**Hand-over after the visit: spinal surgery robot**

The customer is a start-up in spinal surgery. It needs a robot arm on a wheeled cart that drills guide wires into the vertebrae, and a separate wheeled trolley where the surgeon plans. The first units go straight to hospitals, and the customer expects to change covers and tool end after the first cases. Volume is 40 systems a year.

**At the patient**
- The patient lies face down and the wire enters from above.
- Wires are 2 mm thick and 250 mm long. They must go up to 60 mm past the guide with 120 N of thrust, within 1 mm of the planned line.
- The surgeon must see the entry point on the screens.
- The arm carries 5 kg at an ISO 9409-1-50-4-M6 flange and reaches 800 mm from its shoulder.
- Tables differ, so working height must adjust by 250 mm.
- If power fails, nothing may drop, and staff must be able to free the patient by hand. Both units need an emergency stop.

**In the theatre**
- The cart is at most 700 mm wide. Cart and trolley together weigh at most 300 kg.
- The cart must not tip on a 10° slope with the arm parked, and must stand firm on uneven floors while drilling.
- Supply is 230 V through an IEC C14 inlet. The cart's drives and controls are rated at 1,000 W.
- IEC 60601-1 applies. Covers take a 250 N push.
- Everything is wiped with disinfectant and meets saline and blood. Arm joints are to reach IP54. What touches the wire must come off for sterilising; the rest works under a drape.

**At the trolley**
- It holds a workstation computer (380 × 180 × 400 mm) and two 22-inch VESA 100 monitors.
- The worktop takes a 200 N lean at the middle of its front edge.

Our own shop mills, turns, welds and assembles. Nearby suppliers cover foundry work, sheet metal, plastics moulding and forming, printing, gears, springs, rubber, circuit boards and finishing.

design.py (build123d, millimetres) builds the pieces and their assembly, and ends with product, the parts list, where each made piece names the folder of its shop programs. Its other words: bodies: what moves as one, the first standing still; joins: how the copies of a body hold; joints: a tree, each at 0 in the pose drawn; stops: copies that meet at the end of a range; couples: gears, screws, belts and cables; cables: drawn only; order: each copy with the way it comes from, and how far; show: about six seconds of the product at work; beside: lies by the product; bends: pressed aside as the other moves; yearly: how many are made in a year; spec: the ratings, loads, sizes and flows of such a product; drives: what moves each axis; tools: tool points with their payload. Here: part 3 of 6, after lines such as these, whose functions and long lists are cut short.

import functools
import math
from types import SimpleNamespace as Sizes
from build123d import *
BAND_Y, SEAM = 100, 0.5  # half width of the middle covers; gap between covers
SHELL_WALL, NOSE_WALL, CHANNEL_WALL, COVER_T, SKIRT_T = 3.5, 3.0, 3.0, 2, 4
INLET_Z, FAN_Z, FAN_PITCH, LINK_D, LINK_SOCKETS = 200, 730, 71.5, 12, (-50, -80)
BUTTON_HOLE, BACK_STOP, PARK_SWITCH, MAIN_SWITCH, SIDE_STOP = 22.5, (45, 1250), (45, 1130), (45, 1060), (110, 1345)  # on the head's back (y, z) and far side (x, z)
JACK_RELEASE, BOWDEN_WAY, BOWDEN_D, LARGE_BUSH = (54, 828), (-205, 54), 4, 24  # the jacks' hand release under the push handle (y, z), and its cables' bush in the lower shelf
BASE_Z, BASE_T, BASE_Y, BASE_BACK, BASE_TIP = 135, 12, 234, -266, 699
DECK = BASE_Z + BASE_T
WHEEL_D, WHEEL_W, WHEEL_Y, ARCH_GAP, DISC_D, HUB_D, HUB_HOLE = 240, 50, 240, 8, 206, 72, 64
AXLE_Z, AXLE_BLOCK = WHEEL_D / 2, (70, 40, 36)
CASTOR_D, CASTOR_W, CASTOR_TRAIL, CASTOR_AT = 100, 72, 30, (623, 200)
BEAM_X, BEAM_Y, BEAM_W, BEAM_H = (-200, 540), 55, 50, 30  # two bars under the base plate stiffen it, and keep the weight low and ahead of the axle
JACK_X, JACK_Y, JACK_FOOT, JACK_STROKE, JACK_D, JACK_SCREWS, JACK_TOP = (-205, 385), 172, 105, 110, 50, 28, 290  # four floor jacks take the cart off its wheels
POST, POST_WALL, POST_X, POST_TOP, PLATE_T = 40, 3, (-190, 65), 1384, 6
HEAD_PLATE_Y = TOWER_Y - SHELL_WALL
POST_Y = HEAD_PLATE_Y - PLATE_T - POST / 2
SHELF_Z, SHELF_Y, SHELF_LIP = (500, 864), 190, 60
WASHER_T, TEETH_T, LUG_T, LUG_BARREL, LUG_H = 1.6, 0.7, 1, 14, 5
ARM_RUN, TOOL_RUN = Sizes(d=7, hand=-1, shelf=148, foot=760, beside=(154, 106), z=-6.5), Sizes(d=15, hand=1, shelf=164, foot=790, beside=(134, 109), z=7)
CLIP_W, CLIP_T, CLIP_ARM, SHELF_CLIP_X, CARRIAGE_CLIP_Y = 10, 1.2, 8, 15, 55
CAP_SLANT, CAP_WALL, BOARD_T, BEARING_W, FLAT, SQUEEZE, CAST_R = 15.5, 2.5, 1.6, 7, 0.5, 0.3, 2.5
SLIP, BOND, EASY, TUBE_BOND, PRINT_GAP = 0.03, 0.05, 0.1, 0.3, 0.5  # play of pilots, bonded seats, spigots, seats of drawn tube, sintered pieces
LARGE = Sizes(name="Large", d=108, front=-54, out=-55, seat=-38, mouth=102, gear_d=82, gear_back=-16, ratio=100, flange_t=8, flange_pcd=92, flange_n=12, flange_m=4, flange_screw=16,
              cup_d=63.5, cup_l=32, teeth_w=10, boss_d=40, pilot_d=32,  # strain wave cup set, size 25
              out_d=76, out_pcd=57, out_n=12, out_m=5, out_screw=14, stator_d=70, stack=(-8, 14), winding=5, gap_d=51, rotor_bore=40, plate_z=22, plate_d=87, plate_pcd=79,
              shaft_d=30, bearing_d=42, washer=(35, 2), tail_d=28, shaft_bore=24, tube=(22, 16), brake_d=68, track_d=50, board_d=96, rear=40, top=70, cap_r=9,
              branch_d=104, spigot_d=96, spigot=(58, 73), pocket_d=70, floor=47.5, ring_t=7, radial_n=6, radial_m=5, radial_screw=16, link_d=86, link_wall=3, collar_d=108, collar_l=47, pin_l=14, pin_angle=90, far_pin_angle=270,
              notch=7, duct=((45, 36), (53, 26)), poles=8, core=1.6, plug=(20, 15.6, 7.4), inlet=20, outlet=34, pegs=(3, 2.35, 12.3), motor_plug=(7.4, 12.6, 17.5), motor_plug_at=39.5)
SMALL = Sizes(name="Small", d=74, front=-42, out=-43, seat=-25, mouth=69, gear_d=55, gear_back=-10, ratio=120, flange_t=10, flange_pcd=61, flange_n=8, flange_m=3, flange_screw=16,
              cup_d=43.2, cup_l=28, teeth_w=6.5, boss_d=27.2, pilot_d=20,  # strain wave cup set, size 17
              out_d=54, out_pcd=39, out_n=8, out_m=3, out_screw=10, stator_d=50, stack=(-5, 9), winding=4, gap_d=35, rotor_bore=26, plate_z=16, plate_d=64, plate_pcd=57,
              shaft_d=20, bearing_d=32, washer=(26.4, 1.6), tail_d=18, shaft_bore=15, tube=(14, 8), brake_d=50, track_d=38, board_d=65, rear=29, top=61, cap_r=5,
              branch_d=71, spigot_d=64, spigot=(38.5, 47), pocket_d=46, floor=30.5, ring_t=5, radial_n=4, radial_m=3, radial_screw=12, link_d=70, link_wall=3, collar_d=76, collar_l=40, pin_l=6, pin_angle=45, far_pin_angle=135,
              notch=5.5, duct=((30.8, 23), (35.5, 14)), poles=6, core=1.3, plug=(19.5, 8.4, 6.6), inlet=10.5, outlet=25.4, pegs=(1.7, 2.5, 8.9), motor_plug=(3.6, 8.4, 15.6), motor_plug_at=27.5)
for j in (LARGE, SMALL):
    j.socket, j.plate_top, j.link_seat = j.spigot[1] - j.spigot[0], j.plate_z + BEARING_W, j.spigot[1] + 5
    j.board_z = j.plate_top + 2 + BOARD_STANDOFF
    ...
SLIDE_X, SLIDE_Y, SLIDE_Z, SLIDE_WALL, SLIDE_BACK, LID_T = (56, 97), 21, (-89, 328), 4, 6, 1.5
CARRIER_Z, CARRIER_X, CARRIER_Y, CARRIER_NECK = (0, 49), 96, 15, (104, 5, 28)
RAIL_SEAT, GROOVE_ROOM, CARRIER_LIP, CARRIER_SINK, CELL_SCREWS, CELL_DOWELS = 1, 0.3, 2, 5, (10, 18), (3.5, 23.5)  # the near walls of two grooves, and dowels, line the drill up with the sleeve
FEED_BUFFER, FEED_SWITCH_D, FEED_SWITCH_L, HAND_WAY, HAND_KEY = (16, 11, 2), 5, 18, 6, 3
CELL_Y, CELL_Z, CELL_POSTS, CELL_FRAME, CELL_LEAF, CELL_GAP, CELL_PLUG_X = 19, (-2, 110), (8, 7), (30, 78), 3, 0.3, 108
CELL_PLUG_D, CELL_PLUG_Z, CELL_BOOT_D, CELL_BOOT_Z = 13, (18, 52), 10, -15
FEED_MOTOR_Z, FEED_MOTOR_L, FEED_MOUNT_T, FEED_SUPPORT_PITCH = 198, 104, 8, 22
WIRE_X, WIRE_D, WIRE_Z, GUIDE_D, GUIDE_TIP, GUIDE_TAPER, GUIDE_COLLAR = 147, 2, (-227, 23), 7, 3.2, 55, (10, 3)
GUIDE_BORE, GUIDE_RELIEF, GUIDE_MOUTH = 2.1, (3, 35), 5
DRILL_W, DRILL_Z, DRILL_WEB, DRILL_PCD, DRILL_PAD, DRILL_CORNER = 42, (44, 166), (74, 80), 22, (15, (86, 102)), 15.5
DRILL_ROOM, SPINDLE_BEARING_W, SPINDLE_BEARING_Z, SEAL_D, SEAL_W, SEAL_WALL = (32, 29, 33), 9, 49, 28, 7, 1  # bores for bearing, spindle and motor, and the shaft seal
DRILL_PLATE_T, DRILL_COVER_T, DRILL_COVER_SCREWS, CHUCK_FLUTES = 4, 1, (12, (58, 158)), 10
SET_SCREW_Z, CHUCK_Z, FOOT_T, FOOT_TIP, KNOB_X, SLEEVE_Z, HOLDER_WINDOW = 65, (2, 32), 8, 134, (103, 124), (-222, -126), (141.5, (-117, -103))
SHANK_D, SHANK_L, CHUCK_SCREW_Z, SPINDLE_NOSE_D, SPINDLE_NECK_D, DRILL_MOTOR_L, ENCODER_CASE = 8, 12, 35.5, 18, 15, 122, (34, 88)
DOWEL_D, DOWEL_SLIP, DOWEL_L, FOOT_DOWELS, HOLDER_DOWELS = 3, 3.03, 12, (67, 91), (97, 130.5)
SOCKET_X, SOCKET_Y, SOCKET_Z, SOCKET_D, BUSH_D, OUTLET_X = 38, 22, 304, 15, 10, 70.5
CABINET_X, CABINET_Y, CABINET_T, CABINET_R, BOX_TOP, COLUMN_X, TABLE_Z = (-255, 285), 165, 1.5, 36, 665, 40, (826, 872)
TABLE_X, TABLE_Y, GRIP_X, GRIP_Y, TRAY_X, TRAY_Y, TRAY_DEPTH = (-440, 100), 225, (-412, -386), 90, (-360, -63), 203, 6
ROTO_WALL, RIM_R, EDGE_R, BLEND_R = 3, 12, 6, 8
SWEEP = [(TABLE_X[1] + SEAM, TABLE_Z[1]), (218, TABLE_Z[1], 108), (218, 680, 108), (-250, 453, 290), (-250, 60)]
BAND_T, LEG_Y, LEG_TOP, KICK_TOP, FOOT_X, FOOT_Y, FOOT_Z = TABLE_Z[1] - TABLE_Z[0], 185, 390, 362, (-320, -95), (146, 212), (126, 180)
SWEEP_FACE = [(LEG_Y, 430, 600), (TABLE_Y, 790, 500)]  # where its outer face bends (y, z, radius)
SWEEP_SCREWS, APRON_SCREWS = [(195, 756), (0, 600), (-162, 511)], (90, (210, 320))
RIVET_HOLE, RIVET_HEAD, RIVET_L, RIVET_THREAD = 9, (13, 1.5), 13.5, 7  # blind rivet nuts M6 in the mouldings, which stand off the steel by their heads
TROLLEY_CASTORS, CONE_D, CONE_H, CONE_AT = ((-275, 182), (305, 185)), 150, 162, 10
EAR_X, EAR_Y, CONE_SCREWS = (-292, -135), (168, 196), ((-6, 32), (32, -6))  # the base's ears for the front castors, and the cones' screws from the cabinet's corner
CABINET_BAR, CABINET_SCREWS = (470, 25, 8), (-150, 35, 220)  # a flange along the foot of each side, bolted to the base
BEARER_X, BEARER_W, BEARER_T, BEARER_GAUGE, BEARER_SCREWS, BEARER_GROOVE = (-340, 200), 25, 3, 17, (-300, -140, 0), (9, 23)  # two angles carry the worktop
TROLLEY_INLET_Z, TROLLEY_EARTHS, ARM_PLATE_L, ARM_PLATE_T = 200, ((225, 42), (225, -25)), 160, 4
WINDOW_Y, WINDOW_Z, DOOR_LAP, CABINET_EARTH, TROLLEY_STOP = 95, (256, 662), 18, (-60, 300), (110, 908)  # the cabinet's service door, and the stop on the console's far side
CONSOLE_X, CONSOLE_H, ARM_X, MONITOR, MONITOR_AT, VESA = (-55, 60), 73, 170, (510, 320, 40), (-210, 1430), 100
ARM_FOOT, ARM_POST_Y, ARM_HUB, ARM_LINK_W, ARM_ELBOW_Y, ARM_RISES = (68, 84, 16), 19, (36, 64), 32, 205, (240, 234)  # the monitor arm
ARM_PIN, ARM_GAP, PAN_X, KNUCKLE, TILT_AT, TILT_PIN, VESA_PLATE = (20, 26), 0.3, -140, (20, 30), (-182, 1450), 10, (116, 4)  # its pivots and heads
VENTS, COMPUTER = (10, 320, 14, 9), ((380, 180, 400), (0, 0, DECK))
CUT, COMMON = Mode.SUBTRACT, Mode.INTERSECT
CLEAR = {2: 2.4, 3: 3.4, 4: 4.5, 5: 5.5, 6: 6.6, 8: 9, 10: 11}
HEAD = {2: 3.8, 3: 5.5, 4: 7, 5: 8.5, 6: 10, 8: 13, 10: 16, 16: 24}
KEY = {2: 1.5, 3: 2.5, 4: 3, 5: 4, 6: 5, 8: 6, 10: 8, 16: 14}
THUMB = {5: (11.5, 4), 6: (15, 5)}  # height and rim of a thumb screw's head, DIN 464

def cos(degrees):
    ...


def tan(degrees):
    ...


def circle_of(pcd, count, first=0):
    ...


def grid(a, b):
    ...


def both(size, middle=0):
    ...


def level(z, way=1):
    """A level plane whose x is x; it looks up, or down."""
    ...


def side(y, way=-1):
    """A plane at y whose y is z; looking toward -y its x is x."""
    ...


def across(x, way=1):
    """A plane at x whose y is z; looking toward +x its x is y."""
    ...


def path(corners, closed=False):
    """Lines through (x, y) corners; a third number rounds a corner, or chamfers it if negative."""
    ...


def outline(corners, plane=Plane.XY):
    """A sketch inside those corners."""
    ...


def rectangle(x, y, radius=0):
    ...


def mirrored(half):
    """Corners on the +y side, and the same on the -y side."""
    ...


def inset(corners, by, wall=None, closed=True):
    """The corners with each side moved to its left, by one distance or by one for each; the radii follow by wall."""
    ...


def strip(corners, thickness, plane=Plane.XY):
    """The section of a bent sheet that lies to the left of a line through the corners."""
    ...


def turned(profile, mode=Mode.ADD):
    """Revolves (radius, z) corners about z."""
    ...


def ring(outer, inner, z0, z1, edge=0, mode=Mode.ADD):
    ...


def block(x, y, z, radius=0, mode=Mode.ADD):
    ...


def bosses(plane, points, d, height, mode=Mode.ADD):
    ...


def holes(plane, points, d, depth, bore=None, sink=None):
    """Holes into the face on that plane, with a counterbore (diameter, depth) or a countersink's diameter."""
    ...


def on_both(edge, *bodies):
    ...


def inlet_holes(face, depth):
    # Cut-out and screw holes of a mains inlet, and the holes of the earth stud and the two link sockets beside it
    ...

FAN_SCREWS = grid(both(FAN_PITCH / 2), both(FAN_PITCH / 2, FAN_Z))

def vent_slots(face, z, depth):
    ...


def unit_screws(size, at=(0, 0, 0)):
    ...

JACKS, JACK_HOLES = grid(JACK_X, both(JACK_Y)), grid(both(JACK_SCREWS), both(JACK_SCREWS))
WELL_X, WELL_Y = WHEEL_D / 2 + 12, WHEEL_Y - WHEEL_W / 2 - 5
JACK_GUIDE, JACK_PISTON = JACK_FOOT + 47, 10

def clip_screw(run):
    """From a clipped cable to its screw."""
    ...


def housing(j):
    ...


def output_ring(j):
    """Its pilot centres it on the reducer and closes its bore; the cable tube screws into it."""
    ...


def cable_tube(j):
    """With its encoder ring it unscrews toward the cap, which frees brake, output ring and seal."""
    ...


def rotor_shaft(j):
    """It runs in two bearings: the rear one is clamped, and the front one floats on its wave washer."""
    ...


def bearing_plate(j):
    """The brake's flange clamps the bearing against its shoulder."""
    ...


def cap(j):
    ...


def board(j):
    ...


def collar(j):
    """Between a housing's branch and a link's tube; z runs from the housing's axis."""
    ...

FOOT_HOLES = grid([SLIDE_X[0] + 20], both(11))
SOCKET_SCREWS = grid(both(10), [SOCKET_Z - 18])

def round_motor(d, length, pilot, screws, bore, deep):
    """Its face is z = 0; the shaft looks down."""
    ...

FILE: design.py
def make_feed_motor_shaft():
    """Its tail takes a hexagon key, which slips the brake and winds the drill back with no power."""
    tail, top = FEED_MOTOR_L + 0.1, FEED_MOTOR_L + 8
    with BuildPart() as part:
        turned([(0, -19), (2, -19, -0.4), (2, tail), (HAND_WAY / 2, tail), (HAND_WAY / 2, top, -0.4), (0, top)])
        extrude(level(top) * Face(Wire.make_polygon(circle_of(HAND_KEY / cos(30), 6))), -4, mode=CUT)
    return part.part


DRILL_BACK = WIRE_X - DRILL_W / 2
PAD_HOLES = grid(both(DRILL_PAD[0]), DRILL_PAD[1])
PAD_DOWELS = grid(both(DRILL_PAD[0]), [sum(DRILL_PAD[1]) / 2])
COVER_HOLES = grid(both(DRILL_CORNER), both(DRILL_CORNER))
DRILL_COVER_HOLES = grid(both(DRILL_COVER_SCREWS[0]), DRILL_COVER_SCREWS[1])
COVER_FOOT = DRILL_Z[0] - DRILL_PLATE_T


def make_load_cell():
    """Two posts joined by two gauged leaves, which bend under thrust along the wire; a tongue between them stops an overload either way."""
    x, (low, high), middle = CARRIER_NECK[0], CELL_FRAME, sum(CELL_FRAME) / 2
    fixed, free = x + CELL_POSTS[0], DRILL_BACK - CELL_POSTS[1]
    with BuildPart() as part:
        extrude(outline([(x, CELL_Z[0]), (x + 10, CELL_Z[0]), (x + 10, low - 4), (fixed, low - 2), (fixed, low), (DRILL_BACK - 1, low), (DRILL_BACK - 1, high), (DRILL_BACK, high), (DRILL_BACK, CELL_Z[1]),
                         (DRILL_BACK - 10, CELL_Z[1]), (DRILL_BACK - 10, high + 3), (free, high + 2), (free, high), (x, high)], side(0)), CELL_Y, both=True)
        for z in ((low + CELL_LEAF, middle - 8), (middle + 8, high - CELL_LEAF)):
            extrude(outline(rectangle((fixed, free), z, 2), side(0)), CELL_Y, both=True, mode=CUT)
        tongue = [(fixed + 2, middle - 9), (fixed + 2, middle - 3), (free - 1, middle - 3), (free - 1, middle + 3), (fixed + 2, middle + 3), (fixed + 2, middle + 9)]
        extrude(strip(tongue, CELL_GAP, side(0)), CELL_Y, both=True, mode=CUT)
        for face, points, dowels in ((across(x, -1), grid([0], CELL_SCREWS), grid([0], CELL_DOWELS)), (across(DRILL_BACK), PAD_HOLES, PAD_DOWELS)):
            holes(face, points, CLEAR[4], 10)
            holes(face, dowels, DOWEL_SLIP, 10)
    return part.part


def make_load_cell_plug():
    """An angled plug on the cell's near side; its boot bends under the cell, and its lead leaves toward the far side."""
    y, (low, high) = -CELL_Y - CELL_PLUG_D / 2 - 1, CELL_PLUG_Z
    with BuildPart() as part:
        bosses(level(low), [(CELL_PLUG_X, y)], CELL_PLUG_D, high - low)
        fillet(part.faces().sort_by(Axis.Z)[-1].edges(), 3)
        bosses(side(-CELL_Y), [(CELL_PLUG_X, high - 8)], 7, -CELL_Y - y)
        sweep(Face(Wire.make_circle(CELL_BOOT_D / 2, Plane((CELL_PLUG_X, y, low)))), across(CELL_PLUG_X) * path([(y, low), (y, CELL_BOOT_Z, 9), (9, CELL_BOOT_Z)]))
    return part.part


def make_drill_motor():
    """Its encoder sits in a square case with two windows in each side but the back."""
    width, foot = ENCODER_CASE
    with BuildPart() as part:
        add(round_motor(32, DRILL_MOTOR_L, 14, circle_of(DRILL_PCD, 4, 45), 6.1, 12))
        block(both(width / 2), both(width / 2), (foot, DRILL_MOTOR_L), 3)
        for face in (side(-width / 2), side(width / 2, 1), across(width / 2)):
            for u in both(6):
                extrude(outline(rectangle(both(3.5, u), (foot + 7, DRILL_MOTOR_L - 7), 2), face), -2, mode=CUT)
    return part.part


def make_drill_body():
    half, (low, high), (seat, room, motor), stop = DRILL_W / 2, DRILL_Z, (d / 2 for d in DRILL_ROOM), SPINDLE_BEARING_Z + SPINDLE_BEARING_W
    with BuildPart() as part:
        block(both(half), both(half), DRILL_Z, 3)
        turned([(0, low), (seat + 0.5, low), (seat, low + 0.5), (seat, stop), (room, stop), (room, DRILL_WEB[0]), (7, DRILL_WEB[0]), (7, DRILL_WEB[1]), (motor, DRILL_WEB[1]), (motor, high), (0, high)], CUT)
        holes(level(DRILL_WEB[0], -1), circle_of(DRILL_PCD, 4, 45), CLEAR[3], DRILL_WEB[1] - DRILL_WEB[0])
        holes(level(low, -1), COVER_HOLES, 3, 9.5)
        holes(across(-half, -1), PAD_HOLES, 4, 8.5)
        holes(across(-half, -1), PAD_DOWELS, DOWEL_D, DOWEL_L / 2)
        holes(side(half, 1), [(0, SET_SCREW_Z)], 5.5, 8)
        for s in (-1, 1):
            holes(side(s * half, s), DRILL_COVER_HOLES, 2, 6)
    return part.part


def make_drill_cover():
    """One on each side; the far one shuts the hole for the spindle's set screw."""
    with BuildPart() as part:
        extrude(outline(rectangle(both(DRILL_W / 2 - 3), (DRILL_Z[0] + 1, DRILL_Z[1] - 1), 1), side(-DRILL_W / 2)), DRILL_COVER_T)
        holes(side(-DRILL_W / 2 - DRILL_COVER_T), DRILL_COVER_HOLES, CLEAR[2], DRILL_COVER_T)
    return part.part


def make_bearing_cover():
    """Its spigot centres the shaft seal, and holds the bearing's outer ring."""
    spigot, top = (DRILL_ROOM[0] - SLIP) / 2, SPINDLE_BEARING_Z
    with BuildPart() as part:
        block(both(DRILL_W / 2), both(DRILL_W / 2), (COVER_FOOT, DRILL_Z[0]), 3)
        turned([(0, DRILL_Z[0]), (spigot, DRILL_Z[0]), (spigot, top, -0.3), (0, top)])
        holes(level(top), [(0, 0)], SEAL_D, top - COVER_FOOT - SEAL_WALL, sink=SEAL_D + 0.8)
        holes(level(top), [(0, 0)], SPINDLE_NOSE_D + 2, top - COVER_FOOT)
        holes(level(COVER_FOOT, -1), COVER_HOLES, CLEAR[3], DRILL_PLATE_T, sink=7)
    return part.part


def make_spindle_seal():
    """Its sprung lip keeps the grease in, and its second lip keeps blood and saline out."""
    rim, lip = SEAL_D / 2 + SQUEEZE / 2, (SPINDLE_NOSE_D - SQUEEZE) / 2
    with BuildPart() as part:
        turned([(lip, 0), (rim, 0), (rim, SEAL_W), (rim - 1.5, SEAL_W), (rim - 1.5, 2), (lip + 2, 2), (lip + 2, 5.5), (lip, 5.5), (lip, 4.5), (lip + 0.8, 3), (lip, 1)])
    return part.part


def make_spindle():
    """One set screw frees the chuck for sterilising; it bears on the shank's flat, and drives both ways."""
    low, nose, top, r, neck = SPINDLE_BEARING_Z, CHUCK_Z[1], DRILL_WEB[0] - 4, SPINDLE_NOSE_D / 2, SPINDLE_NECK_D / 2
    with BuildPart() as part:
        turned([(SHANK_D / 2, nose), (neck, nose, -0.5), (neck, COVER_FOOT - 1.5), (r, COVER_FOOT + 0.5), (r, low), (7.505, low), (7.505, low + 9), (7, low + 10), (7, top, -0.5), (3, top), (3, nose + SHANK_L + 2), (SHANK_D / 2, nose + SHANK_L + 1.6)])
        holes(side(7, 1), [(0, SET_SCREW_Z)], 4, 6)
        holes(side(neck, 1), [(0, CHUCK_SCREW_Z)], 4, neck - 2)
    return part.part


def make_drill_motor_shaft():
    with BuildPart() as part:
        ring(6, 0, -22, 11.9, 0.4)
        block(both(3), (3 - FLAT, 3), (-22, -8), mode=CUT)
    return part.part


JAW_R = WIRE_D / 2 + 0.7


def make_chuck():
    (low, high), shank = CHUCK_Z, (SHANK_D - 0.02) / 2
    with BuildPart() as part:
        turned([(JAW_R, low), (3, low), (9.5, low + 10, 6), (9.5, high - 7, 4), (6, high - 3), (6, high), (shank, high), (shank, high + SHANK_L, -0.5), (0, high + SHANK_L), (0, WIRE_Z[1]), (JAW_R + 1, WIRE_Z[1]), (JAW_R + 1, WIRE_Z[1] - 0.8), (JAW_R, WIRE_Z[1] - 0.8)])
        block(both(SHANK_D), (SHANK_D / 2 - 1, SHANK_D), both(2.5, CHUCK_SCREW_Z), mode=CUT)
        holes(level(high), circle_of(21, CHUCK_FLUTES), 4, high - low)
    return part.part


def make_chuck_jaws():
    with BuildPart() as part:
        ring(2 * JAW_R, WIRE_D - 0.04, CHUCK_Z[0], WIRE_Z[1])
        ring(2 * JAW_R + 2, 2 * JAW_R, WIRE_Z[1] - 0.8, WIRE_Z[1])
        for angle in (0, 120, 240):
            extrude(outline(rectangle((0, 3), both(0.15)), level(CHUCK_Z[0]).rotated((0, 0, angle))), 18, mode=CUT)
    return part.part


def make_guide_wire():
    with BuildPart() as part:
        turned([(0, WIRE_Z[0]), (WIRE_D / 2, WIRE_Z[0] + 4), (WIRE_D / 2, WIRE_Z[1]), (0, WIRE_Z[1])])
    return part.part


FOOT_LOW = SLIDE_Z[0] - FOOT_T
HOLDER_T, HOLDER_TIP, CLAMP_Z = 10, WIRE_X + 12, SLIDE_Z[0] - 8


def make_slide_foot():
    """A dowel and a diamond pin locate it on the slide, and another such pair the sleeve holder on it."""
    with BuildPart() as part:
        extrude(outline(mirrored([(SLIDE_X[0], SLIDE_Y, 2), (SLIDE_X[1] + 4, SLIDE_Y, 10), (FOOT_TIP, 11, 2)]), level(FOOT_LOW)), FOOT_T)
        holes(level(FOOT_LOW, -1), FOOT_HOLES, CLEAR[4], FOOT_T, bore=(8, 4))
        holes(level(FOOT_LOW, -1), [(KNOB_X[0], 0)], 5, FOOT_T)
        holes(level(FOOT_LOW, -1), [(KNOB_X[1], 0)], CLEAR[5], FOOT_T)
        holes(level(FOOT_LOW, -1), grid(FOOT_DOWELS + HOLDER_DOWELS, [0]), DOWEL_D, FOOT_T)
    return part.part

def make_sleeve_holder():
    low, foot = FOOT_LOW - HOLDER_T, SLEEVE_Z[1]
    with BuildPart() as part:
        extrude(outline([(KNOB_X[0] - 10, FOOT_LOW, 1), (FOOT_TIP + 6, FOOT_LOW, 5.5), (FOOT_TIP + 6, SLIDE_Z[0]), (HOLDER_TIP, SLIDE_Z[0], 2), (HOLDER_TIP, HOLDER_WINDOW[1][1]), (WIRE_X + 8, HOLDER_WINDOW[1][0]), (WIRE_X + 8, foot, 2), (WIRE_X - 8, foot, 2), (KNOB_X[1] + 4, low, 6), (KNOB_X[0] - 10, low, 3)], side(0)), 10, both=True)
        extrude(outline(rectangle((HOLDER_WINDOW[0], HOLDER_TIP + 10), HOLDER_WINDOW[1], 5.5), side(0)), 10, both=True, mode=CUT)
        holes(level(SLIDE_Z[0]), [(WIRE_X, 0)], GUIDE_D, SLIDE_Z[0] - foot)
        holes(level(FOOT_LOW), [(KNOB_X[0], 0)], CLEAR[5], HOLDER_T)
        holes(level(FOOT_LOW), [(KNOB_X[1], 0)], 5, HOLDER_T + 4)
        holes(level(FOOT_LOW), grid(HOLDER_DOWELS, [0]), DOWEL_SLIP, DOWEL_L / 2 + 0.5)
        holes(across(HOLDER_TIP), [(0, CLAMP_Z)], 5, HOLDER_TIP - WIRE_X)
    return part.part


def make_guide_tube():
    """The sleeve, hardened and ground; it bears 440 N across its tip. Its bore is relieved at the top, so that the wire has 58 mm to flex in at full feed."""
    shank, (collar, high), (relief, deep) = (GUIDE_D - SLIP) / 2, GUIDE_COLLAR, GUIDE_RELIEF
    tip, top = SLEEVE_Z[0], SLIDE_Z[0] + high
    with BuildPart() as part:
        turned([(GUIDE_BORE / 2, tip), (GUIDE_TIP / 2, tip), (shank, tip + GUIDE_TAPER), (shank, SLIDE_Z[0]), (collar / 2, SLIDE_Z[0]), (collar / 2, top, -0.5),
                (GUIDE_MOUTH / 2, top), (relief / 2, top - (GUIDE_MOUTH - relief) / 2), (relief / 2, top - deep), (GUIDE_BORE / 2, top - deep - (relief - GUIDE_BORE) / 2 / tan(70))])
    return part.part


def thumb_screw(m, length):
    height, rim = THUMB[m]
    with BuildPart() as part:
        turned([(0, -length), (m / 2, -length), (m / 2, 0), (m, 0), (m, height - rim), (2 * m, height - rim, -0.6), (2 * m, height, -0.6), (0, height)])
    return part.part


SOCKET_PLATE = [(SLIDE_X[0], SOCKET_Z - 26), (SLIDE_X[0], SOCKET_Z, 2 * COVER_T), (SOCKET_X - 12, SOCKET_Z)]


def make_socket_plate():
    with BuildPart() as part:
        extrude(strip(SOCKET_PLATE, COVER_T, side(0)), SOCKET_Y + 11, both=True)
        holes(level(SOCKET_Z), grid([SOCKET_X], both(SOCKET_Y)), SOCKET_D + 0.2, COVER_T)
        holes(across(SLIDE_X[0]), SOCKET_SCREWS, CLEAR[3], COVER_T)
    return part.part


def make_tool_plug():
    """A panel socket and the plug in it."""
    with BuildPart() as part:
        turned([(0, -58), (4.5, -58), (6, -44), (7.5, -44), (7.5, -6), (9, -6), (9, -COVER_T), (SOCKET_D / 2, -COVER_T), (SOCKET_D / 2, 8), (0, 8)])
    return part.part


def make_lead_gland():
    with BuildPart() as part:
        turned([(0, -8), (6, -8), (6, 5.5), (8.4, 5.5), (8.4, 17), (6, 22), (0, 22)])
        extrude(Face(Wire.make_polygon(circle_of(15 / cos(30), 6))), 3.5)
        holes(level(22), [(0, 0)], 6.5, 30)
    return part.part


def make_hand_way_plug():
    """In the slide's top; it is pulled out to wind the drill back by hand."""
    with BuildPart() as part:
        turned([(0, -5), (HAND_WAY / 2 + 0.1, -5, -0.5), (HAND_WAY / 2 + 0.1, 0), (HAND_WAY / 2 + 1.5, 0), (HAND_WAY / 2 + 1.5, 1.2, 0.6), (0, 1.2)])
    return part.part


def make_hole_plug():
    with BuildPart() as part:
        turned([(0, -SLIDE_WALL), (7.1, -SLIDE_WALL), (7.1, 0), (10, 0), (10, 1.5), (0, 2.5)])
    return part.part


def cable_bush(d, bore, length):
    with BuildPart() as part:
        ring(d + 0.2, bore, -length, 0)
        ring(d + 2, bore, 0, 1)
    return part.part


def make_motor_plug():
    with BuildPart() as part:
        ring(13, 0, 0, 16, 1.5)
    return part.part


# ---- Trolley
BACK_TOP = TABLE_Z[1] - 25
CABINET_TOP = [(CABINET_X[1], BACK_TOP), (CABINET_X[1], TABLE_Z[1], 2 * CABINET_T), (COLUMN_X, TABLE_Z[1], 2 * CABINET_T), (COLUMN_X, BOX_TOP, CABINET_T), (CABINET_X[0] + CABINET_T, BOX_TOP)]
CABINET_NOSE = CABINET_X[0] + CABINET_R + 20
CABINET_FRONT = [(CABINET_NOSE, CABINET_Y), (CABINET_X[0], CABINET_Y, CABINET_R), (CABINET_X[0], -CABINET_Y, CABINET_R), (CABINET_NOSE, -CABINET_Y)]
CABINET_IN = CABINET_Y - CABINET_T
CABINET_HOLES = grid(CABINET_SCREWS, both(CABINET_IN - CABINET_BAR[1] / 2))
ARM_SCREWS, MOUSE_MAT = grid(both(24, ARM_X), both(24)), (250, 96, 2)
MOULDING_X, MOULDING_Y = CABINET_X[0] - RIVET_HEAD[1], CABINET_Y + RIVET_HEAD[1]
BEARER_Z, BEARER_MID = TABLE_Z[0] - RIVET_HEAD[1] - BEARER_T, sum(BEARER_X) / 2
TABLE_HOLES, APRON_HOLES = grid(BEARER_SCREWS, both(CABINET_IN - BEARER_GAUGE)), grid(both(APRON_SCREWS[0]), APRON_SCREWS[1])
CONE_HOLES = [(CABINET_X[1] + x, s * (CABINET_Y + y)) for x, y in CONE_SCREWS for s in (-1, 1)]
ARM_PLATE_Z = TABLE_Z[1] - CABINET_T - ARM_PLATE_T
TROLLEY_INLET = across(CABINET_X[1]).shift_origin((CABINET_X[1], 0, TROLLEY_INLET_Z))
CABINET_STUD = across(CABINET_X[1] + CABINET_T).shift_origin((CABINET_X[1] + CABINET_T, *CABINET_EARTH))
DOOR_SCREWS = grid(both(WINDOW_Y + DOOR_LAP / 2), (WINDOW_Z[0] + 10, sum(WINDOW_Z) / 2, WINDOW_Z[1] - 10))


def make_trolley_base():
    (front, back), (rear, rear_y) = EAR_X, TROLLEY_CASTORS[1]
    half = [(CABINET_X[0], EAR_Y[0]), (front, EAR_Y[0], 6), (front, EAR_Y[1], 8), (back, EAR_Y[1], 12), (back, CABINET_Y),
            (rear - 55, CABINET_Y), (rear - 35, rear_y + 26, 12), (rear + 26, rear_y + 26, 20), (rear + 26, rear_y - 35, 12), (CABINET_X[1], rear_y - 55)]
    with BuildPart() as part:
        extrude(outline(mirrored(half), level(BASE_Z)), BASE_T)
        holes(level(DECK), [(x, s * y) for x, y in TROLLEY_CASTORS for s in (-1, 1)], 12, BASE_T)
        holes(level(DECK), CABINET_HOLES, CLEAR[6], BASE_T)
        holes(level(DECK), CONE_HOLES, CLEAR[5], BASE_T)
        holes(level(DECK), unit_screws(*COMPUTER) + list(TROLLEY_EARTHS), 6, BASE_T)
    return part.part


def make_cabinet_flange():
    length, width, thickness = CABINET_BAR
    with BuildPart() as part:
        block(both(length / 2, CABINET_SCREWS[1]), both(width / 2), (0, thickness))
        holes(level(thickness), grid(CABINET_SCREWS, [0]), 6, thickness)
    return part.part


def make_cabinet_side():
    x, z, pitch, count = VENTS
    edge = [(CABINET_NOSE, DECK), (CABINET_X[1], DECK), (CABINET_X[1], TABLE_Z[1], 2 * CABINET_T), (COLUMN_X, TABLE_Z[1], 2 * CABINET_T), (COLUMN_X, BOX_TOP, CABINET_T), (CABINET_NOSE, BOX_TOP)]
    with BuildPart() as part:
        extrude(outline(edge, side(0)), CABINET_T / 2, both=True)
        holes(side(-CABINET_T), [(x + pitch * u, z + pitch * v) for u, v in grid(range(count), range(count))], 6, 2 * CABINET_T)
        holes(side(-CABINET_T), SWEEP_SCREWS, CLEAR[6], 2 * CABINET_T)
    return part.part


def make_cabinet_top():
    with BuildPart() as part:
        extrude(strip(CABINET_TOP, CABINET_T, side(0)), CABINET_IN, both=True)
        extrude(outline(mirrored([(CABINET_X[0] + CABINET_T, CABINET_IN, CABINET_R - CABINET_T), (400, CABINET_IN)])), 1000, mode=COMMON)
        holes(level(TABLE_Z[1]), ARM_SCREWS, CLEAR[6], CABINET_T)
        holes(level(TABLE_Z[1]), [(ARM_X, 0)], LARGE_BUSH, CABINET_T)
        for y in both(CABINET_IN):
            block(both(3, COLUMN_X), both(BEARER_W + 0.3, y), (BEARER_Z - 0.3, BEARER_Z + BEARER_W + 0.3), mode=CUT)  # for the bearers
    return part.part


def make_worktop_bearer():
    """An angle; its holes lie alike from both ends, so that it serves on either side."""
    with BuildPart() as part:
        extrude(strip([(0, BEARER_W), (0, 0), (BEARER_W, 0)], BEARER_T, across(0)), BEARER_X[1] - BEARER_MID, both=True)
        holes(level(BEARER_T), [(s * (BEARER_MID - x), BEARER_GAUGE) for x in BEARER_SCREWS[:2] for s in (-1, 1)], CLEAR[6], BEARER_T)
    return part.part


def make_arm_plate():
    """Under the cabinet's top, it takes the monitors' overhang into the sides."""
    with BuildPart() as part:
        block(both(ARM_PLATE_L / 2, ARM_X), both(CABINET_IN), (0, ARM_PLATE_T))
        holes(level(ARM_PLATE_T), ARM_SCREWS, CLEAR[6], ARM_PLATE_T)
        holes(level(ARM_PLATE_T), [(ARM_X, 0)], LARGE_BUSH, ARM_PLATE_T)
    return part.part


def make_cabinet_back():
    with BuildPart() as part:
        block((CABINET_X[1] - CABINET_T, CABINET_X[1]), both(CABINET_IN), (DECK, BACK_TOP))
        inlet_holes(TROLLEY_INLET, CABINET_T)
        vent_slots(across(CABINET_X[1]), FAN_Z, CABINET_T)
        holes(across(CABINET_X[1]), FAN_SCREWS, CLEAR[4], CABINET_T)
        extrude(outline(rectangle(both(WINDOW_Y), WINDOW_Z, 10), across(CABINET_X[1])), -CABINET_T, mode=CUT)
        holes(across(CABINET_X[1]), DOOR_SCREWS, 5.4, CABINET_T)
    return part.part


def make_cabinet_door():
    face = across(CABINET_X[1] + CABINET_T)
    with BuildPart() as part:
        extrude(outline(inset(rectangle(both(WINDOW_Y), WINDOW_Z, 2), -DOOR_LAP), face), -CABINET_T)
        holes(face, DOOR_SCREWS, CLEAR[4], CABINET_T)
        holes(CABINET_STUD, [(0, 0)], CLEAR[6], CABINET_T)
        vent_slots(face, WINDOW_Z[0] + 110, CABINET_T)
    return part.part


def make_cabinet_front():
    with BuildPart() as part:
        extrude(strip(CABINET_FRONT, CABINET_T, level(DECK)), BOX_TOP - DECK)
        holes(across(CABINET_X[0], -1), APRON_HOLES, CLEAR[6], CABINET_T)
    return part.part


def moulding(body, face, rivets):
    """The skin of a rotational moulding, drilled for its rivet nuts; body gives its outside, and with a wall the room inside it."""
    with BuildPart() as part:
        add(body())
        add(body(ROTO_WALL), mode=CUT)
        holes(face, rivets, RIVET_HOLE, ROTO_WALL)
    return part.part


def swollen(shape, by):
    return offset(shape, by, mode=Mode.PRIVATE) if by else shape


WORKTOP = mirrored([(TABLE_X[0], TABLE_Y - 130, 400), (TABLE_X[0] + 36, TABLE_Y, 50), (TABLE_X[1], TABLE_Y), (TABLE_X[1], MOULDING_Y), (COLUMN_X - RIVET_HEAD[1], MOULDING_Y, 1)])


@functools.cache
def worktop_body(wall=0.0):
    (low, high), (width, depth) = TABLE_Z, BEARER_GROOVE
    with BuildPart() as tray:
        extrude(outline(inset(rectangle(TRAY_X, both(TRAY_Y), 14), -2 * TRAY_DEPTH), level(high - TRAY_DEPTH)), 3 * TRAY_DEPTH)
        chamfer(tray.faces().sort_by(Axis.Z)[0].edges(), 2 * TRAY_DEPTH)
        fillet(tray.faces().sort_by(Axis.Z)[0].edges(), EDGE_R)
    with BuildPart() as groove:  # one over each bearer, and a third as a rib between them
        extrude(outline([(-width / 2 - 2, low - 10), (width / 2 + 2, low - 10), (width / 2, low + depth, 4), (-width / 2, low + depth, 4)], across(BEARER_X[0] - 6)), COLUMN_X + 12 - BEARER_X[0])
    with BuildPart() as part:
        extrude(outline(inset(WORKTOP, -wall), level(low + wall)), high - low - 2 * wall)
        rims = [e for e in part.edges() if abs((e % 0.5).Z) < 0.1 and e.center().X < TABLE_X[1] - 10]
        fillet([e for e in rims if e.center().X < 0], RIM_R - wall)
        extrude(outline(inset(rectangle(GRIP_X, both(GRIP_Y), 12), -wall), level(low)), high - low, mode=CUT)
        edges = [e for z in (0, -1) for e in part.faces().sort_by(Axis.Z)[z].edges()]
        fillet([e for e in edges if abs(e.center().Y) < MOULDING_Y + 10 and e.center().X > GRIP_X[0] - 6], EDGE_R - wall)
        add(swollen(tray.part, wall), mode=CUT)
        fillet(part.faces().sort_by(Axis.Z)[-1].inner_wires().sort_by(SortBy.LENGTH)[-1].edges(), EDGE_R - wall)
        add([Pos(0, y, 0) * swollen(groove.part, wall) for y in (0, *both(CABINET_IN - BEARER_T / 2))], mode=CUT)
    return part.part


def make_worktop():
    return moulding(worktop_body, level(TABLE_Z[0], -1), TABLE_HOLES)


def band(wall):
    """The side outline of a sweep and of the apron's leg below it."""
    lower, upper = (inset(SWEEP, by, closed=False) for by in (-wall, wall - BAND_T))
    return outline(lower + upper[::-1], side(0))


def flanks(part):
    """The edges that run along a band."""
    return [e for e in part.edges() if abs((e % 0.5).Y) < 0.5 and e.center().Z > SWEEP[-1][1] + 1 and abs(e.center().X - SWEEP[0][0]) > 0.1]


@functools.cache
def sweep_body(wall=0.0):
    section = [(MOULDING_Y, 0), (LEG_Y, 0), *SWEEP_FACE, (TABLE_Y, 900), (MOULDING_Y, 900)]
    with BuildPart() as part:
        extrude(band(wall), TABLE_Y + 10)
        extrude(outline(inset(section, wall), across(0, -1)), 400, both=True, mode=COMMON)
        fillet([e for e in flanks(part) if e.center().Y < -MOULDING_Y - 10], RIM_R - wall)
        fillet([e for e in flanks(part) if abs(e.center().Y + MOULDING_Y + wall) < 0.01], EDGE_R - wall)
        split(bisect_by=level(LEG_TOP + SEAM + wall), keep=Keep.TOP)
        block((0, SWEEP[0][0] + wall), both(TABLE_Y + 10), (TABLE_Z[0] - 10, TABLE_Z[1] + 10), mode=CUT)
    return part.part


@functools.cache
def make_right_sweep():
    return moulding(sweep_body, side(-MOULDING_Y, 1), [(-x, z) for x, z in SWEEP_SCREWS])


def make_left_sweep():
    with BuildPart() as part:
        add(mirror(make_right_sweep(), Plane.XZ, mode=Mode.PRIVATE))
    return part.part


@functools.cache
def apron_body(wall=0.0):
    """Kick panel, legs and both front feet as one; it wraps the cabinet's front, and its feet lie over the base's ears."""
    with BuildPart() as notch:
        extrude(outline(inset(rectangle(both(MOULDING_Y), (KICK_TOP, TABLE_Z[0]), 16), -wall), across(0)), -400)
    with BuildPart() as kick:
        extrude(band(wall), LEG_Y - wall, both=True)
        fillet(flanks(kick), RIM_R - wall)
        split(bisect_by=level(LEG_TOP - wall), keep=Keep.BOTTOM)
        whole = kick.part
        add(notch.part, mode=CUT)
        fillet([e for e in kick.edges() if e.center().Z < LEG_TOP - wall - 1 and on_both(e, whole, notch.part)], EDGE_R - wall)
    with BuildPart() as foot:
        extrude(outline(inset(rectangle(FOOT_X, FOOT_Y, RIM_R + 2), wall), level(SWEEP[-1][1])), FOOT_Z[1] - wall - SWEEP[-1][1])
        fillet(foot.faces().sort_by(Axis.Z)[-1].edges(), RIM_R - wall)
    feet = [foot.part, Pos(0, -sum(FOOT_Y), 0) * foot.part]
    with BuildPart() as cabinet:
        block((MOULDING_X, 0), both(MOULDING_Y), (0, TABLE_Z[0]), CABINET_R + RIVET_HEAD[1])
    with BuildPart() as part:
        add([kick.part, *feet])
        fillet([e for e in part.edges() if e.center().Z > 100 and any(on_both(e, kick.part, f) for f in feet)], BLEND_R + wall)
        split(bisect_by=level(FOOT_Z[0] + wall), keep=Keep.TOP)
        fillet(part.faces().sort_by(Axis.Z)[0].edges(), EDGE_R - wall)
        add(swollen(cabinet.part, wall), mode=CUT)
    return part.part


def ear_opening(hand):
    """Where an ear of the base passes into the hollow foot"""
    (inner, outer), wall = EAR_Y, MOULDING_X - 2 * ROTO_WALL
    corners = [(EAR_X[1] + 3, outer + 3), (EAR_X[0] - 3, outer + 3), (EAR_X[0] - 3, inner - 3), (wall, inner - 3), (wall, CABINET_Y - CABINET_R - 15), (EAR_X[1] + 3, CABINET_Y - CABINET_R - 15)]
    return outline([(x, hand * y, 8) for x, y in corners], level(DECK + 0.5))


def make_apron():
    with BuildPart() as part:
        add(moulding(apron_body, across(MOULDING_X), APRON_HOLES))
        for hand in (-1, 1):
            extrude(ear_opening(hand), FOOT_Z[0] - DECK - 1, mode=CUT)
    return part.part


def make_corner_cone():
    """Its origin is the cabinet's rear corner."""
    r, low = CONE_D / 2, FOOT_Z[0]
    with BuildPart() as cone:
        turned([(r - 4, low), (r, low), (r - 16, low + 100, 120), (16, low + CONE_H, 20), (0, low + CONE_H), (0, low + CONE_H - 4), (14, low + CONE_H - 4, 16), (r - 20, low + 99, 116), (r - 6, DECK + 4), (0, DECK + 4), (0, DECK), (r - 6, DECK)])
    with BuildPart() as part:
        with Locations((CONE_AT, CONE_AT, 0)):
            add(cone.part)
        block((-100, 0.3), (-100, 0.3), (0, 400), mode=CUT)
        bosses(level(DECK), CONE_SCREWS, 13, 15)
        holes(level(DECK, -1), [(x, -y) for x, y in CONE_SCREWS], 6, 12)
    return part.part


DRIVE_X, DRIVE_Z, DRIVE_H, DRIVE_BACK = (125, 260), TABLE_Z[1] + 24, 14, -40


def drive_mouth(gap=0):
    return outline(inset(rectangle(DRIVE_X, both(DRIVE_H / 2, DRIVE_Z), 3), -gap), side(-CABINET_Y - 1))


def make_console():
    z, (front, knee) = TABLE_Z[1], CONSOLE_X
    profile = [(front, z), (CABINET_X[1], z), (CABINET_X[1], z + CONSOLE_H, 6), (knee, z + CONSOLE_H, 30), (front, z + 8, 3)]
    with BuildPart() as part:
        extrude(outline(profile, side(0)), CABINET_Y, both=True)
        extrude(outline([(front + 8, z), (CABINET_X[1] - 4, z), (CABINET_X[1] - 4, z + CONSOLE_H - 4), (knee + 1, z + CONSOLE_H - 4, 26), (front + 8, z + 8)], side(0)), CABINET_Y - 4, both=True, mode=CUT)
        block(both(34, ARM_X), both(34), (z, z + CONSOLE_H - 3), 10)
        holes(level(z + CONSOLE_H), ARM_SCREWS, CLEAR[6], CONSOLE_H)
        holes(level(z + CONSOLE_H), [(ARM_X, 0)], 24, CONSOLE_H)
        for x in (DRIVE_X[0] + 4, DRIVE_X[1] - 16):
            block((x, x + 12), (3 - CABINET_Y, DRIVE_BACK), (z + 10, DRIVE_Z - DRIVE_H / 2))  # ledges of the disc drive
        holes(side(-34), [(ARM_X, DRIVE_Z)], 16, 68)  # for its cable and the stop button's
        holes(side(CABINET_Y, 1), [(-TROLLEY_STOP[0], TROLLEY_STOP[1])], BUTTON_HOLE + 0.3, 4)
        extrude(drive_mouth(PRINT_GAP), -5, mode=CUT)
    return part.part


def make_disc_drive():
    with BuildPart() as part:
        extrude(drive_mouth(), -DRIVE_BACK - CABINET_Y - 1)
    return part.part


MONITOR_Y = MONITOR[0] / 2 + 1
VESA_HOLES = grid(both(VESA / 2), both(VESA / 2))
ARM_SEAT = TABLE_Z[1] + CONSOLE_H + ARM_FOOT[2]
ARM_REACHES = ARM_ELBOW_Y - ARM_POST_Y, math.hypot(ARM_X - PAN_X, MONITOR_Y - ARM_ELBOW_Y)
TILT = PAN_X - TILT_AT[0], TILT_AT[1] - ARM_SEAT - sum(ARM_RISES)  # from the knuckle's seat: ahead and up


def make_arm_foot():
    length, width, height = ARM_FOOT
    with BuildPart() as part:
        block(both(length / 2), both(width / 2), (-height, 0), 12)
        fillet(part.faces().sort_by(Axis.Z)[-1].edges(), 3)
        bosses(level(0), grid([0], both(ARM_POST_Y)), *ARM_PIN)
        holes(level(-height, -1), [(x - ARM_X, y) for x, y in ARM_SCREWS], 6, height - 2)
    return part.part


def arm_socket():
    holes(level(0, -1), [(0, 0)], ARM_PIN[0] + EASY, ARM_PIN[1] + ARM_GAP)


def arm_link(reach, rise):
    """Its near hub turns on a pin at the origin; its far hub carries the next pin, and has the screw that sets the friction."""
    d, height = ARM_HUB
    with BuildPart() as part:
        extrude(outline([(0, 2), (reach, rise - height + 2), (reach, rise - 2), (0, height - 2)], side(0)), ARM_LINK_W / 2, both=True)
        fillet(part.edges().sort_by(SortBy.LENGTH)[-4:], 6)
        bosses(level(ARM_GAP), [(0, 0)], d, height)
        bosses(level(rise, -1), [(reach, 0)], d, height)
        bosses(level(rise), [(reach, 0)], *ARM_PIN)
        arm_socket()
        holes(across(reach + d / 2), [(0, rise - height + 16)], 12, 4)
    return part.part


def make_pan_knuckle():
    (width, height), (ahead, up) = KNUCKLE, TILT
    with BuildPart() as part:
        ring(ARM_HUB[0], 0, ARM_GAP, height + 2, 1)
        extrude(outline([(0, up - 13), (ahead + 13, up - 13, 12), (ahead + 13, up + 13, 12), (0, up + 13)], side(0)), width / 2, both=True)
        bosses(side(width), [TILT], TILT_PIN, 2 * width)
        arm_socket()
    return part.part


def make_tilt_plate():
    """Its origin lies on the tilt axis; the monitor hangs on its face toward +x."""
    (size, thickness), face, middle = VESA_PLATE, TILT_AT[0] - MONITOR_AT[0], MONITOR_AT[1] - TILT_AT[1]
    with BuildPart() as part:
        extrude(outline(rectangle(both(size / 2), both(size / 2, middle), 8), across(face)), -thickness)
        for y in both(KNUCKLE[0] / 2 + ARM_GAP + 4):
            extrude(outline([(face - thickness, -40), (face - thickness, 14), (-13, 14, 12), (-13, -10, 12)], side(y)), 4, both=True)
        holes(side(-size / 2), [(0, 0)], TILT_PIN + EASY, size)
        holes(across(face), [(u, middle + v) for u, v in VESA_HOLES], CLEAR[4], thickness)  # VESA 100
    return part.part


def make_monitor():
    """Its back is z = 0; it looks along z."""
    w, h, t = MONITOR
    with BuildPart() as part:
        block(both(w / 2 - 60), both(h / 2 - 50), (0, t - 18), 20)
        block(both(w / 2), both(h / 2), (t - 18, t), 8)
        block(both(w / 2 - 18), both(h / 2 - 22), (t - 3, t), mode=CUT)
        holes(level(0, -1), VESA_HOLES, 4, 9)  # VESA 100
    return part.part


def make_screen():
    w, h, t = MONITOR
    with BuildPart() as part:
        block(both(w / 2 - 19.5), both(h / 2 - 23.5), (t - 3, t - 1))
    return part.part


def make_keyboard():
    with BuildPart() as part:
        block(both(62), both(145), (0, 10), 6)
        for row in range(5):
            block(both(8.5, 22 * row - 44), both(136), (10, 14), 2)
    return part.part


def make_mouse_mat():
    length, width, thickness = MOUSE_MAT
    with BuildPart() as part:
        block(both(length / 2), both(width / 2), (0, thickness), 10)
    return part.part


def make_mouse():
    with BuildPart() as part:
        extrude(outline([(-56, 0), (56, 0), (50, 22, 14), (-14, 40, 60), (-56, 22, 16)], side(0)), 30, both=True)
        block(both(56), both(29), (0, 50), 26, COMMON)
    return part.part


# ---- Screws
def cap_screw(m, length):
    with BuildPart() as part:
        turned([(0, -length), (m / 2, -length), (m / 2, 0), (HEAD[m] / 2, 0), (HEAD[m] / 2, m, -0.1 * m), (0, m)])
        extrude(level(m) * Face(Wire.make_polygon(circle_of(KEY[m] / cos(30), 6))), -0.5 * m, mode=CUT)
    return part.part


def button_screw(m, length):
    with BuildPart() as part:
        turned([(0, -length), (m / 2, -length), (m / 2, 0), (0.95 * m, 0), (0.95 * m, 0.15 * m), (0.45 * m, 0.55 * m), (0, 0.55 * m)])
        extrude(level(0.55 * m) * Face(Wire.make_polygon(circle_of(0.7 * m, 6))), -0.35 * m, mode=CUT)
    return part.part


def sunk_screw(m, length):
    with BuildPart() as part:
        turned([(0, -length), (m / 2, -length), (m / 2, -0.62 * m), (1.12 * m, 0), (0, 0)])
        extrude(Face(Wire.make_polygon(circle_of(0.7 * m, 6))), -0.4 * m, mode=CUT)
    return part.part


def set_screw(m, length):
    with BuildPart() as part:
        turned([(0, -length), (m / 2, -length, -0.12 * m), (m / 2, 0), (0, 0)])
        extrude(Face(Wire.make_polygon(circle_of(0.58 * m, 6))), -0.39 * length, mode=CUT)
    return part.part


def diamond_pin(d):
    """Its shank is pressed in below z = 0; its head bears only along y, so that it clocks a piece which a pilot or a dowel already locates."""
    with BuildPart() as part:
        ring(d - 0.02, 0, 0, DOWEL_L / 2)
        extrude(outline([(0, -0.65 * d), (0.38 * d, 0), (0, 0.65 * d), (-0.38 * d, 0)]), DOWEL_L / 2, mode=COMMON)
        ring(d + 0.01, 0, -DOWEL_L / 2, 0)
    return part.part


def washer(d, bore, thickness):
    with BuildPart() as part:
        ring(d, bore, 0, thickness)
    return part.part


def make_earth_lug():
    with BuildPart() as part:
        ring(11, 6.4, 0, LUG_T)
        block((4, LUG_BARREL), both(2.5), (0, LUG_T))
        block(both(4, LUG_BARREL), both(2.5), (0, LUG_H))
    return part.part


def insert(m, length):
    with BuildPart() as part:
        ring(m + 1, m, -length, 0)
    return part.part


def make_rivet_nut():
    """Drawn with a plain bore, and before its neck is folded behind the wall"""
    head, high = RIVET_HEAD
    with BuildPart() as part:
        turned([(3, high), (head / 2, high), (head / 2, 0), (RIVET_HOLE / 2, 0), (RIVET_HOLE / 2, -RIVET_L, -0.4), (3, -RIVET_L)])
    return part.part


def make_clinch_nut():
    with BuildPart() as part:
        turned([(2, -0.9), (2.7, -0.9), (2.7, 0), (3.95, 0), (3.95, 2), (2, 2)])
    return part.part


def make_lock_nut():
    with BuildPart() as part:
        add(nut(3, 5.5, 2.4))
        ring(5.2, 3, 2.4, 4)
    return part.part


def nut(m, flats, height):
    with BuildPart() as part:
        extrude(Face(Wire.make_polygon(circle_of(flats / cos(30), 6))), height)
        holes(level(height), [(0, 0)], m, height)
    return part.part


def make_large_collar():
    return collar(LARGE)


def make_large_housing():
    return housing(LARGE)


def make_large_rotor_shaft():
    return rotor_shaft(LARGE)


def make_large_output_ring():
    return output_ring(LARGE)


def make_large_cable_tube():
    return cable_tube(LARGE)


def make_large_bearing_plate():
    return bearing_plate(LARGE)


def make_large_drive_board():
    return board(LARGE)


def make_large_cap():
    return cap(LARGE)


def make_wrist_collar():
    return collar(SMALL)


def make_small_housing():
    return housing(SMALL)


def make_small_rotor_shaft():
    return rotor_shaft(SMALL)


def make_small_output_ring():
    return output_ring(SMALL)


def make_small_cable_tube():
    return cable_tube(SMALL)


def make_small_bearing_plate():
    return bearing_plate(SMALL)


def make_small_drive_board():
    return board(SMALL)


def make_small_cap():
    return cap(SMALL)


# ---- Where each copy sits, on which body, and how it gets there
# The screws of wheels, lift, arm and drill, and the cable tubes, are set with removable threadlocker; those of chuck and sleeve are not.
PLACES, BODIES, JOINS, JOINTS, COUPLES, DRIVES, BENDS, ORDER = {}, {"cart": []}, [], [], [], [], [], []
HERE, X, Y, Z = Location(), Vector(1, 0, 0), Vector(0, 1, 0), Vector(0, 0, 1)


def located(place):
    return place.location if isinstance(place, Plane) else place


def point(frame, x=0, y=0, z=0):
    return [round(v, 3) for v in (located(frame) * Pos(x, y, z)).position]


def way(frame, x=0, y=0, z=0):
    return [round(v, 6) for v in (located(frame) * Pos(x, y, z)).position - located(frame).position]


def put(piece, place=HERE, body="cart"):
    PLACES.setdefault(piece, []).append(located(place))
    BODIES.setdefault(body, []).append(f"{piece}-{len(PLACES[piece])}")
    return BODIES[body][-1]


def step(names, source=None, travel=0):
    names = [names] if isinstance(names, str) else list(names)
    return {"put": names, "from": list(source), "travel": travel} if source else {"put": names}


def group(name, steps, source, travel):
    return [{"group": name, "steps": steps}, step("@" + name, source, travel)]


def winding(names, *moves):
    return {"put": names, "path": [list(move) for move in moves]}


def screws(kind, frame, points, body="cart", more=2, then=()):
    """Screws whose heads bear on that plane; gives their step."""
    names, travel = [put(kind, located(frame) * Pos(*p), body) for p in points], int(kind.rpartition("x")[2]) + more
    return winding(names, way(frame, z=travel), *then) if then else step(names, way(frame, z=1), travel)


def join(how, first, *others):
    JOINS.extend([first, other, how] for other in others)


def hinge(name, on, moves, frame, travel=None, **more):
    JOINTS.append({"name": name, "type": "hinge", "on": on, "moves": moves, "at": point(frame), "axis": way(frame, z=1), **({"range": list(travel)} if travel else {}), **more})


def copies(piece, shape):
    return [place * shape for place in PLACES[piece]]


def lay_castor(name, frame):
    axle, fork, wheels = frame * Plane((CASTOR_TRAIL, 0, CASTOR_D / 2), z_dir=(0, 1, 0)).location, name + " swivel", name + " wheels"
    parts = [put("Castor stem", frame), put("Castor hood", frame, fork), put("Castor wheels", axle, wheels), put("Castor cap", axle, wheels), put("Castor cap", axle * Rot(180, 0, 0), wheels)]
    hinge(fork, "cart", fork, frame)
    hinge(wheels, fork, wheels, axle)
    return step(parts, -Z, 14)


def lay_clips(frame, place, body):
    """The clips of the lift's two cables, which run along that frame's y; place gives x for each."""
    steps = []
    for run in (ARM_RUN, TOOL_RUN):
        seat = frame * Pos(place(run), 0, 0) * Rot(0, 0, 90 - 90 * run.hand)
        steps += [step(put(f"Cable clip {run.d}", seat, body), way(seat, z=1), 12), screws("Screw M4x8", seat * Pos(0, 0, 2 * CLIP_T), [(abs(clip_screw(run)), 0)], body)]
    return steps


JACK_NAMES = [f"{end} {hand} jack" for end in ("rear", "front") for hand in ("right", "left")]

def lay_frame():
    base = put("Base plate")
    blocks = [put("Axle block", Rot(0, 0, a) * Pos(0, -WELL_Y, 0)) for a in (0, 180)]
    rear, front = ([put(name, Pos(x, y, 0)) for y in both(POST_Y)] for name, x in zip(("Rear post", "Front post"), POST_X))
    shelves = [put(name, Pos(0, 0, z)) for name, z in zip(("Lower shelf", "Upper shelf"), SHELF_Z)]
    top, plates = put("Top plate"), [put("Head plate", Pos(0, y, 0)) for y in both(HEAD_PLATE_Y - PLATE_T / 2)]
    beams = [put("Chassis beam", Pos(0, y, 0)) for y in both(BEAM_Y)]
    join("weld", base, *blocks, *beams, *rear, *front)  # MIG fillets
    for plate in (*shelves, top):
        join("weld", plate, *rear, *front)
    for k in (0, 1):
        join("weld", plates[k], rear[k], front[k])
    ORDER.extend([step(base), step(blocks + beams, -Z, 10), step(rear + front, Z, 10), step(shelves[0], Z, 900), step(shelves[1], Z, 530), step(top, Z, 10), step(plates[0], -Y, 10), step(plates[1], Y, 10)])
    join("press", shelves[0], bush := put("Large cable bush", Pos(*BOWDEN_WAY, SHELF_Z[0])))
    ORDER.append(step(bush, Z, 10))
    ORDER.extend(lay_clips(Pos(SHELF_CLIP_X, 0, SHELF_Z[1]) * Rot(0, 0, 90), lambda run: run.shelf, "cart"))
    for name, s in (("right", -1), ("left", 1)):
        ORDER.append(lay_castor(name + " castor", Pos(CASTOR_AT[0], s * CASTOR_AT[1], 0)))
        frame, body = side(s * WHEEL_Y, s).location * Pos(0, AXLE_Z, 0), name + " wheel"
        wheel = [put("Wheel bush", frame), put("Wheel centre", frame, body), put("Wheel tyre", frame, body)]
        disc, plug = put("Wheel disc", frame, body), put("Hub plug", frame, body)
        ORDER.extend([step(wheel, s * Y, 20), step(disc, s * Y, 20), screws("Screw M16x70", frame * Pos(0, 0, 11), [(0, 0)]), step(plug, s * Y, 10)])
        join("glue", disc, wheel[1])
        join("snap", plug, disc)
        hinge(body, "cart", body, frame)
    for name, (x, y) in zip(JACK_NAMES, JACKS):
        jack = [put("Floor jack", Pos(x, y, 0) * Rot(0, 0, 180 * (x > 0))), put("Jack ram", Pos(x, y, 0), name)]
        ORDER.extend([step(jack, Z, 50), screws("Screw M6x16", Pos(x, y, DECK + 6), JACK_HOLES)])
        JOINTS.append({"name": name, "type": "slide", "on": "cart", "moves": name, "at": [x, y, JACK_GUIDE], "axis": [0, 0, 1], "range": [-JACK_STROKE, 0]})
        DRIVES.append({"joint": name, "by": jack, "rated": 1500, "peak": 1500, "speed": 6, "brake": True})  # its worm gear locks itself
